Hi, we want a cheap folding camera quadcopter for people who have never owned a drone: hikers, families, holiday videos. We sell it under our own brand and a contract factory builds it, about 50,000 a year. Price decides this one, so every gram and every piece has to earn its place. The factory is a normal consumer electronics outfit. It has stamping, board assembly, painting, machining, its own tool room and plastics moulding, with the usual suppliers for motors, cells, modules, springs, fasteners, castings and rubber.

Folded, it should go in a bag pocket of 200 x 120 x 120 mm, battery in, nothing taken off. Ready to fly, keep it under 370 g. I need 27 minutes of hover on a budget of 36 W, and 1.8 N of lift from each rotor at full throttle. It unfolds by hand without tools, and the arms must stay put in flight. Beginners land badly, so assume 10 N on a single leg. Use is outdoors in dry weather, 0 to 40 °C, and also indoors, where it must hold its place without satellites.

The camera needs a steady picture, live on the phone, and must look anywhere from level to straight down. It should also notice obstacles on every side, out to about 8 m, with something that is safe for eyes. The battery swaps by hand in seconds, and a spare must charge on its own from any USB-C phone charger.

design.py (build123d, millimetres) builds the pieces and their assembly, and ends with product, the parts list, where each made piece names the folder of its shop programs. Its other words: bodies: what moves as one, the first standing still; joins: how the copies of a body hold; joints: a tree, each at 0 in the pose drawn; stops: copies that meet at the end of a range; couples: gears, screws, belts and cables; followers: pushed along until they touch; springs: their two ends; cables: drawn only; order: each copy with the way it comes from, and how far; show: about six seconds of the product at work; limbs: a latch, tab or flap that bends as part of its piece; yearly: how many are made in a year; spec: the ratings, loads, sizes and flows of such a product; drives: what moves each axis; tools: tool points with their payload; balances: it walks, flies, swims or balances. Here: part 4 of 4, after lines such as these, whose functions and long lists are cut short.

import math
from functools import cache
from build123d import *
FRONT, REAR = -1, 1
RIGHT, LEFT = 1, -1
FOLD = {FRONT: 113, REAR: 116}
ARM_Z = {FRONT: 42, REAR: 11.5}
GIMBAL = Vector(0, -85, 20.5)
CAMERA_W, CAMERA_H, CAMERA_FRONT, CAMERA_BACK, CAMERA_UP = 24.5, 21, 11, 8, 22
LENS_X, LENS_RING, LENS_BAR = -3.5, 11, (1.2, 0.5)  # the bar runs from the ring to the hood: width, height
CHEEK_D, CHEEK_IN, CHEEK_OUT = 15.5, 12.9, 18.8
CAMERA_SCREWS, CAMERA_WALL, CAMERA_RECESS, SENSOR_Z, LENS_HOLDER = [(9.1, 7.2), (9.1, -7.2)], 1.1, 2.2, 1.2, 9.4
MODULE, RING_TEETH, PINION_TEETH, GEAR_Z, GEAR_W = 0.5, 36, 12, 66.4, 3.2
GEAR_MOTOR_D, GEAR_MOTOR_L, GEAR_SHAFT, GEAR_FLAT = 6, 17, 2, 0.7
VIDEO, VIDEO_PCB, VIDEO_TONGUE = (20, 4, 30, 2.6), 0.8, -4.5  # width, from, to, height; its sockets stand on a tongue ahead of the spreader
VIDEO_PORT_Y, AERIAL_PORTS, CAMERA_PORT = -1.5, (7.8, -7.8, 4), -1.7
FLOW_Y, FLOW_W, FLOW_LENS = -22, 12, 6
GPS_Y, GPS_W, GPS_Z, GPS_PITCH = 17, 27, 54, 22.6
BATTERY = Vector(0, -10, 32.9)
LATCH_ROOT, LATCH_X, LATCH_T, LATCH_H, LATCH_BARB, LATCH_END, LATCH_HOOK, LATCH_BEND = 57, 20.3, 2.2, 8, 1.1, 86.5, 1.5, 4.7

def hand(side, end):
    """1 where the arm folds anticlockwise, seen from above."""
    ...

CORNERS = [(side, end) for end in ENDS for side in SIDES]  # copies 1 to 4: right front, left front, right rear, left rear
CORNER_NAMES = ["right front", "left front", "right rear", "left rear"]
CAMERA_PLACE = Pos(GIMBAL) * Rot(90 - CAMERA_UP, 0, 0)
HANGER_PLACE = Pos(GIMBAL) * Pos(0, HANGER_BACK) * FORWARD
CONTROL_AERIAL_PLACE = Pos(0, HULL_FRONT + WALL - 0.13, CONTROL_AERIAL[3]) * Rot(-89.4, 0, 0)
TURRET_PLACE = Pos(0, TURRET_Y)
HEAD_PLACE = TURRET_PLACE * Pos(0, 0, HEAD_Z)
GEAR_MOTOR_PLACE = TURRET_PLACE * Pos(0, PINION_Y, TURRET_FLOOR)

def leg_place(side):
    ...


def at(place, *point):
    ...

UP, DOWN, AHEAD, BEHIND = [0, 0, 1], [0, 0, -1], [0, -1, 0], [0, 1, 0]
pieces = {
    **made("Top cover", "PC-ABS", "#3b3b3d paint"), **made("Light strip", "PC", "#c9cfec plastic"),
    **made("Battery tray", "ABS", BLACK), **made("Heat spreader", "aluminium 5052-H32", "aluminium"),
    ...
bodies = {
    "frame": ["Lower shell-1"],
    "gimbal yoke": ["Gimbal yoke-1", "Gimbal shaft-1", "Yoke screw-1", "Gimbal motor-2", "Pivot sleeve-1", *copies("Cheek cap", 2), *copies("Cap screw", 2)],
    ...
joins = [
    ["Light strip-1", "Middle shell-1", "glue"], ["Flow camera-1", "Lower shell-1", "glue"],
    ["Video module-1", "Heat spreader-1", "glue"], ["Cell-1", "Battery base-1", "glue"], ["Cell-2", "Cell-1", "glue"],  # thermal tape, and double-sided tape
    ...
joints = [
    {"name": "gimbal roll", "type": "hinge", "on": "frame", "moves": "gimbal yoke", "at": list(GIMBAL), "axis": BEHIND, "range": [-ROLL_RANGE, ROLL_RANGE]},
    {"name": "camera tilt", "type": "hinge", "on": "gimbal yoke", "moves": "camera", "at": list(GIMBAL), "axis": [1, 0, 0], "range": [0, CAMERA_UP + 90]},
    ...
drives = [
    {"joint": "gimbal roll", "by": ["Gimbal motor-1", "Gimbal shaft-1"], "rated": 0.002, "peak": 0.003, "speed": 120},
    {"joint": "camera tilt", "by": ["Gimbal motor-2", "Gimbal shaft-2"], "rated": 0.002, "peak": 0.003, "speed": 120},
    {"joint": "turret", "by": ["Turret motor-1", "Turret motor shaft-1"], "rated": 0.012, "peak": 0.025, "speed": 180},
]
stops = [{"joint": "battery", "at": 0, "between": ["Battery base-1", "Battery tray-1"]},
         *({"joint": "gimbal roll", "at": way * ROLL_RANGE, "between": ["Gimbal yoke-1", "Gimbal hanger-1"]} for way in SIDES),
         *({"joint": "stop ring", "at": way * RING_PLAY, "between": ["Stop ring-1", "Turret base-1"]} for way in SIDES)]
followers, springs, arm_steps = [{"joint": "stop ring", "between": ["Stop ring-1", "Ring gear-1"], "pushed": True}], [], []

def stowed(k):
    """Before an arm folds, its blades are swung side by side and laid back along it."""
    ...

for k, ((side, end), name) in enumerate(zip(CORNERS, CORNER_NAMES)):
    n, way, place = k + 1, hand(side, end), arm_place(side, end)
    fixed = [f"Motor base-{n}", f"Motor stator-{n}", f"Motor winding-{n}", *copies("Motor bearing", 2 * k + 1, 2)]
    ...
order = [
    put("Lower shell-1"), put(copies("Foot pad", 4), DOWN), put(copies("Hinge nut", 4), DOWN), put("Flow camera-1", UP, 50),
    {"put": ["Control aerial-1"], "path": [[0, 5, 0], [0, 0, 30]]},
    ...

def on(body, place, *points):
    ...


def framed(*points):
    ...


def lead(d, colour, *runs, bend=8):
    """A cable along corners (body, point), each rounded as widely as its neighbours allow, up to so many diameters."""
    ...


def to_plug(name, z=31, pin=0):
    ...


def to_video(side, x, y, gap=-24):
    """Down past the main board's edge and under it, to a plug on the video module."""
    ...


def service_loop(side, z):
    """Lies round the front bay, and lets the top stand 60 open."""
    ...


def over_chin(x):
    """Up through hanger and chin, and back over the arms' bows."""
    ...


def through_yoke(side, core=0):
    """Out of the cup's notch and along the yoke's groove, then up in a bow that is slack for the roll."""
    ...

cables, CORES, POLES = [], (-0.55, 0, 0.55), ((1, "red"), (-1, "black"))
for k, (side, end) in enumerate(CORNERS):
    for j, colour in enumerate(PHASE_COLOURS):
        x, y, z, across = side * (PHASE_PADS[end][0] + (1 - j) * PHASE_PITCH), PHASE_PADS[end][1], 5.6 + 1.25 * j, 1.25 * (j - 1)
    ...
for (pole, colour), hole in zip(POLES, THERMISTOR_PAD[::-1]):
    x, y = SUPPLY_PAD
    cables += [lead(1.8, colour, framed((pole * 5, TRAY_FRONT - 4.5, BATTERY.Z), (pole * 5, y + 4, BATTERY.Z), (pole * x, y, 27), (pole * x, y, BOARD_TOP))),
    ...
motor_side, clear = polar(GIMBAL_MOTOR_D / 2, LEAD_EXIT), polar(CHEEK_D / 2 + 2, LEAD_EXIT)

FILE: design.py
cables += [
    lead(0.6, "black", on("camera", CAMERA_PLACE, (-4, 0, SENSOR_Z), (-7, 0, 0), (-11, 0, 0)), on("gimbal yoke", Pos(GIMBAL), (1.4 - CHEEK_OUT, 0, 0)), through_yoke(LEFT),
         to_video(LEFT, CAMERA_PORT, -1.4, -21), bend=4),
    lead(0.8, "grey", on("frame", CONTROL_AERIAL_PLACE, (0, 0, 0.6), (14, 0, 0.6)), to_video(RIGHT, AERIAL_PORTS[2], -3, -27)),
    *(lead(0.5, "black", on("gimbal yoke", Pos(GIMBAL), (CHEEK_OUT - 1.5, motor_side[0] + core / 2, core / 2 - motor_side[1])), through_yoke(RIGHT, core), to_plug("camera tilt", 50, 2 * core), bend=5)
      for core in CORES),
    *(lead(0.5, "black", on("frame", HANGER_PLACE * Pos(core / 2, -core / 2, core), (*motor_side, 3.3), (*clear, 3.3), (clear[0], 16, 7)), over_chin(3.5 + core),
           to_plug("gimbal roll", 50, 2 * core)) for core in CORES),
    *(lead(0.7, colour, on("frame", GEAR_MOTOR_PLACE, (3 * core, 0, -GEAR_MOTOR_L), (3 * core, 0, core * 1.4 - GEAR_MOTOR_L - 6)), service_loop(LEFT, 41.7 + 1.4 * core),
           to_plug("turret", 36 + 1.4 * core, 3 * core)) for core, colour in zip(CORES, ("red", "white", "black"))),
    lead(1, "black", on("turret head", HEAD_PLACE, (0, -0.3, -6.5), (0, -0.3, -14)), on("frame", TURRET_PLACE, (0, -1.8, 60), (0, -1.8, 46)), service_loop(RIGHT, 46), to_plug("laser", 40)),
    lead(1.2, "white", framed((0, GPS_Y - 7, GPS_Z - 1), (0, -15, GPS_Z - 1), (18.5, -16, GPS_Z - 1), (18.5, -16, 39.5), (-18.5, -16, 39.5)), to_plug("satellite", 38), bend=4),
    lead(0.5, "#c8792a", framed((-FLOW_W / 2, FLOW_Y - 3, 14.6), (-19.6, FLOW_Y - 3, 14.6), (-19.6, FLOW_Y - 3, 29)), to_plug("flow", 29)),
    lead(0.8, "white", framed((1.8, VIDEO_TONGUE, 12.9), (1.8, -12, 13.4), (19.6, -16, 13.4), (19.6, -17, 28)), to_plug("video", 28)),
]
packed = {joint: angle for k in range(len(CORNERS)) for joint, angle in stowed(k).items()}
spin = lambda turns: {f"{name} rotor": -hand(*corner) * 360 * turns for corner, name in zip(CORNERS, CORNER_NAMES)}
folded = lambda end, share: {f"{name} fold": FOLD[end] * share for corner, name in zip(CORNERS, CORNER_NAMES) if corner[1] == end}

product = {
    "name": "Folding camera quadcopter",
    "yearly": 50000,
    "pieces": pieces,
    "bodies": bodies,
    "joins": joins,
    "joints": joints,
    "stops": stops,
    "followers": followers,
    "springs": springs,
    "couples": [{"follows": "turret pinion", "drive": "turret", "ratio": RING_TEETH / PINION_TEETH, "between": ["Pinion-1", "Ring gear-1"]}],
    "limbs": [{"name": f"{name} latch", "of": "Battery base-1", "at": at(Pos(BATTERY), side * (LATCH_X + LATCH_T / 2), LATCH_ROOT + 2, -LATCH_H / 2), "axis": [0, 0, side], "range": [0, LATCH_BEND],
               "box": [[min(side * (LATCH_X - 0.5), side * 24), LATCH_ROOT + 2, -LATCH_H - 1], [max(side * (LATCH_X - 0.5), side * 24), LATCH_END + 1, 1]]}
              for side, name in ((RIGHT, "right"), (LEFT, "left"))],
    "drives": drives,
    "tools": [{"on": "Camera front-1", "at": at(CAMERA_PLACE, LENS_X, 0, CAMERA_FRONT), "payload_kg": 0}],
    "balances": True,
    "cables": cables,
    "order": order,
    "show": [
        {"move": packed, "seconds": 0.5},
        {"move": folded(REAR, 1), "seconds": 0.6},
        {"move": folded(FRONT, 1), "seconds": 0.6},
        {"move": folded(FRONT, 0), "seconds": 0.6},
        {"move": folded(REAR, 0), "seconds": 0.6},
        {"move": dict.fromkeys(packed, 0), "seconds": 0.4},
        {"light": True, "move": {**spin(2), "camera tilt": CAMERA_UP, "turret": 180, "gimbal roll": 25}, "seconds": 1, "steady": True},
        {"move": {**spin(4), "camera tilt": CAMERA_UP + 90, "turret": -180, "gimbal roll": -25}, "seconds": 1.2, "steady": True},
        {"move": {**spin(6), "camera tilt": 0, "turret": 0, "gimbal roll": 0}, "seconds": 1, "steady": True},
    ],
    "spec": {"grams": 329, "volts": 7.6, "watts": 36, "run_hours": 0.45,
             "loads": [*({"on": f"Motor base-{n}", "newtons": 1.8, "way": UP} for n in (1, 3)),  # full thrust
                       {"on": "Leg-1", "newtons": 10, "way": UP, "at": at(leg_place(RIGHT), 0, 0, -ARM_Z[FRONT])}]},  # landing on one leg at 3 g
}
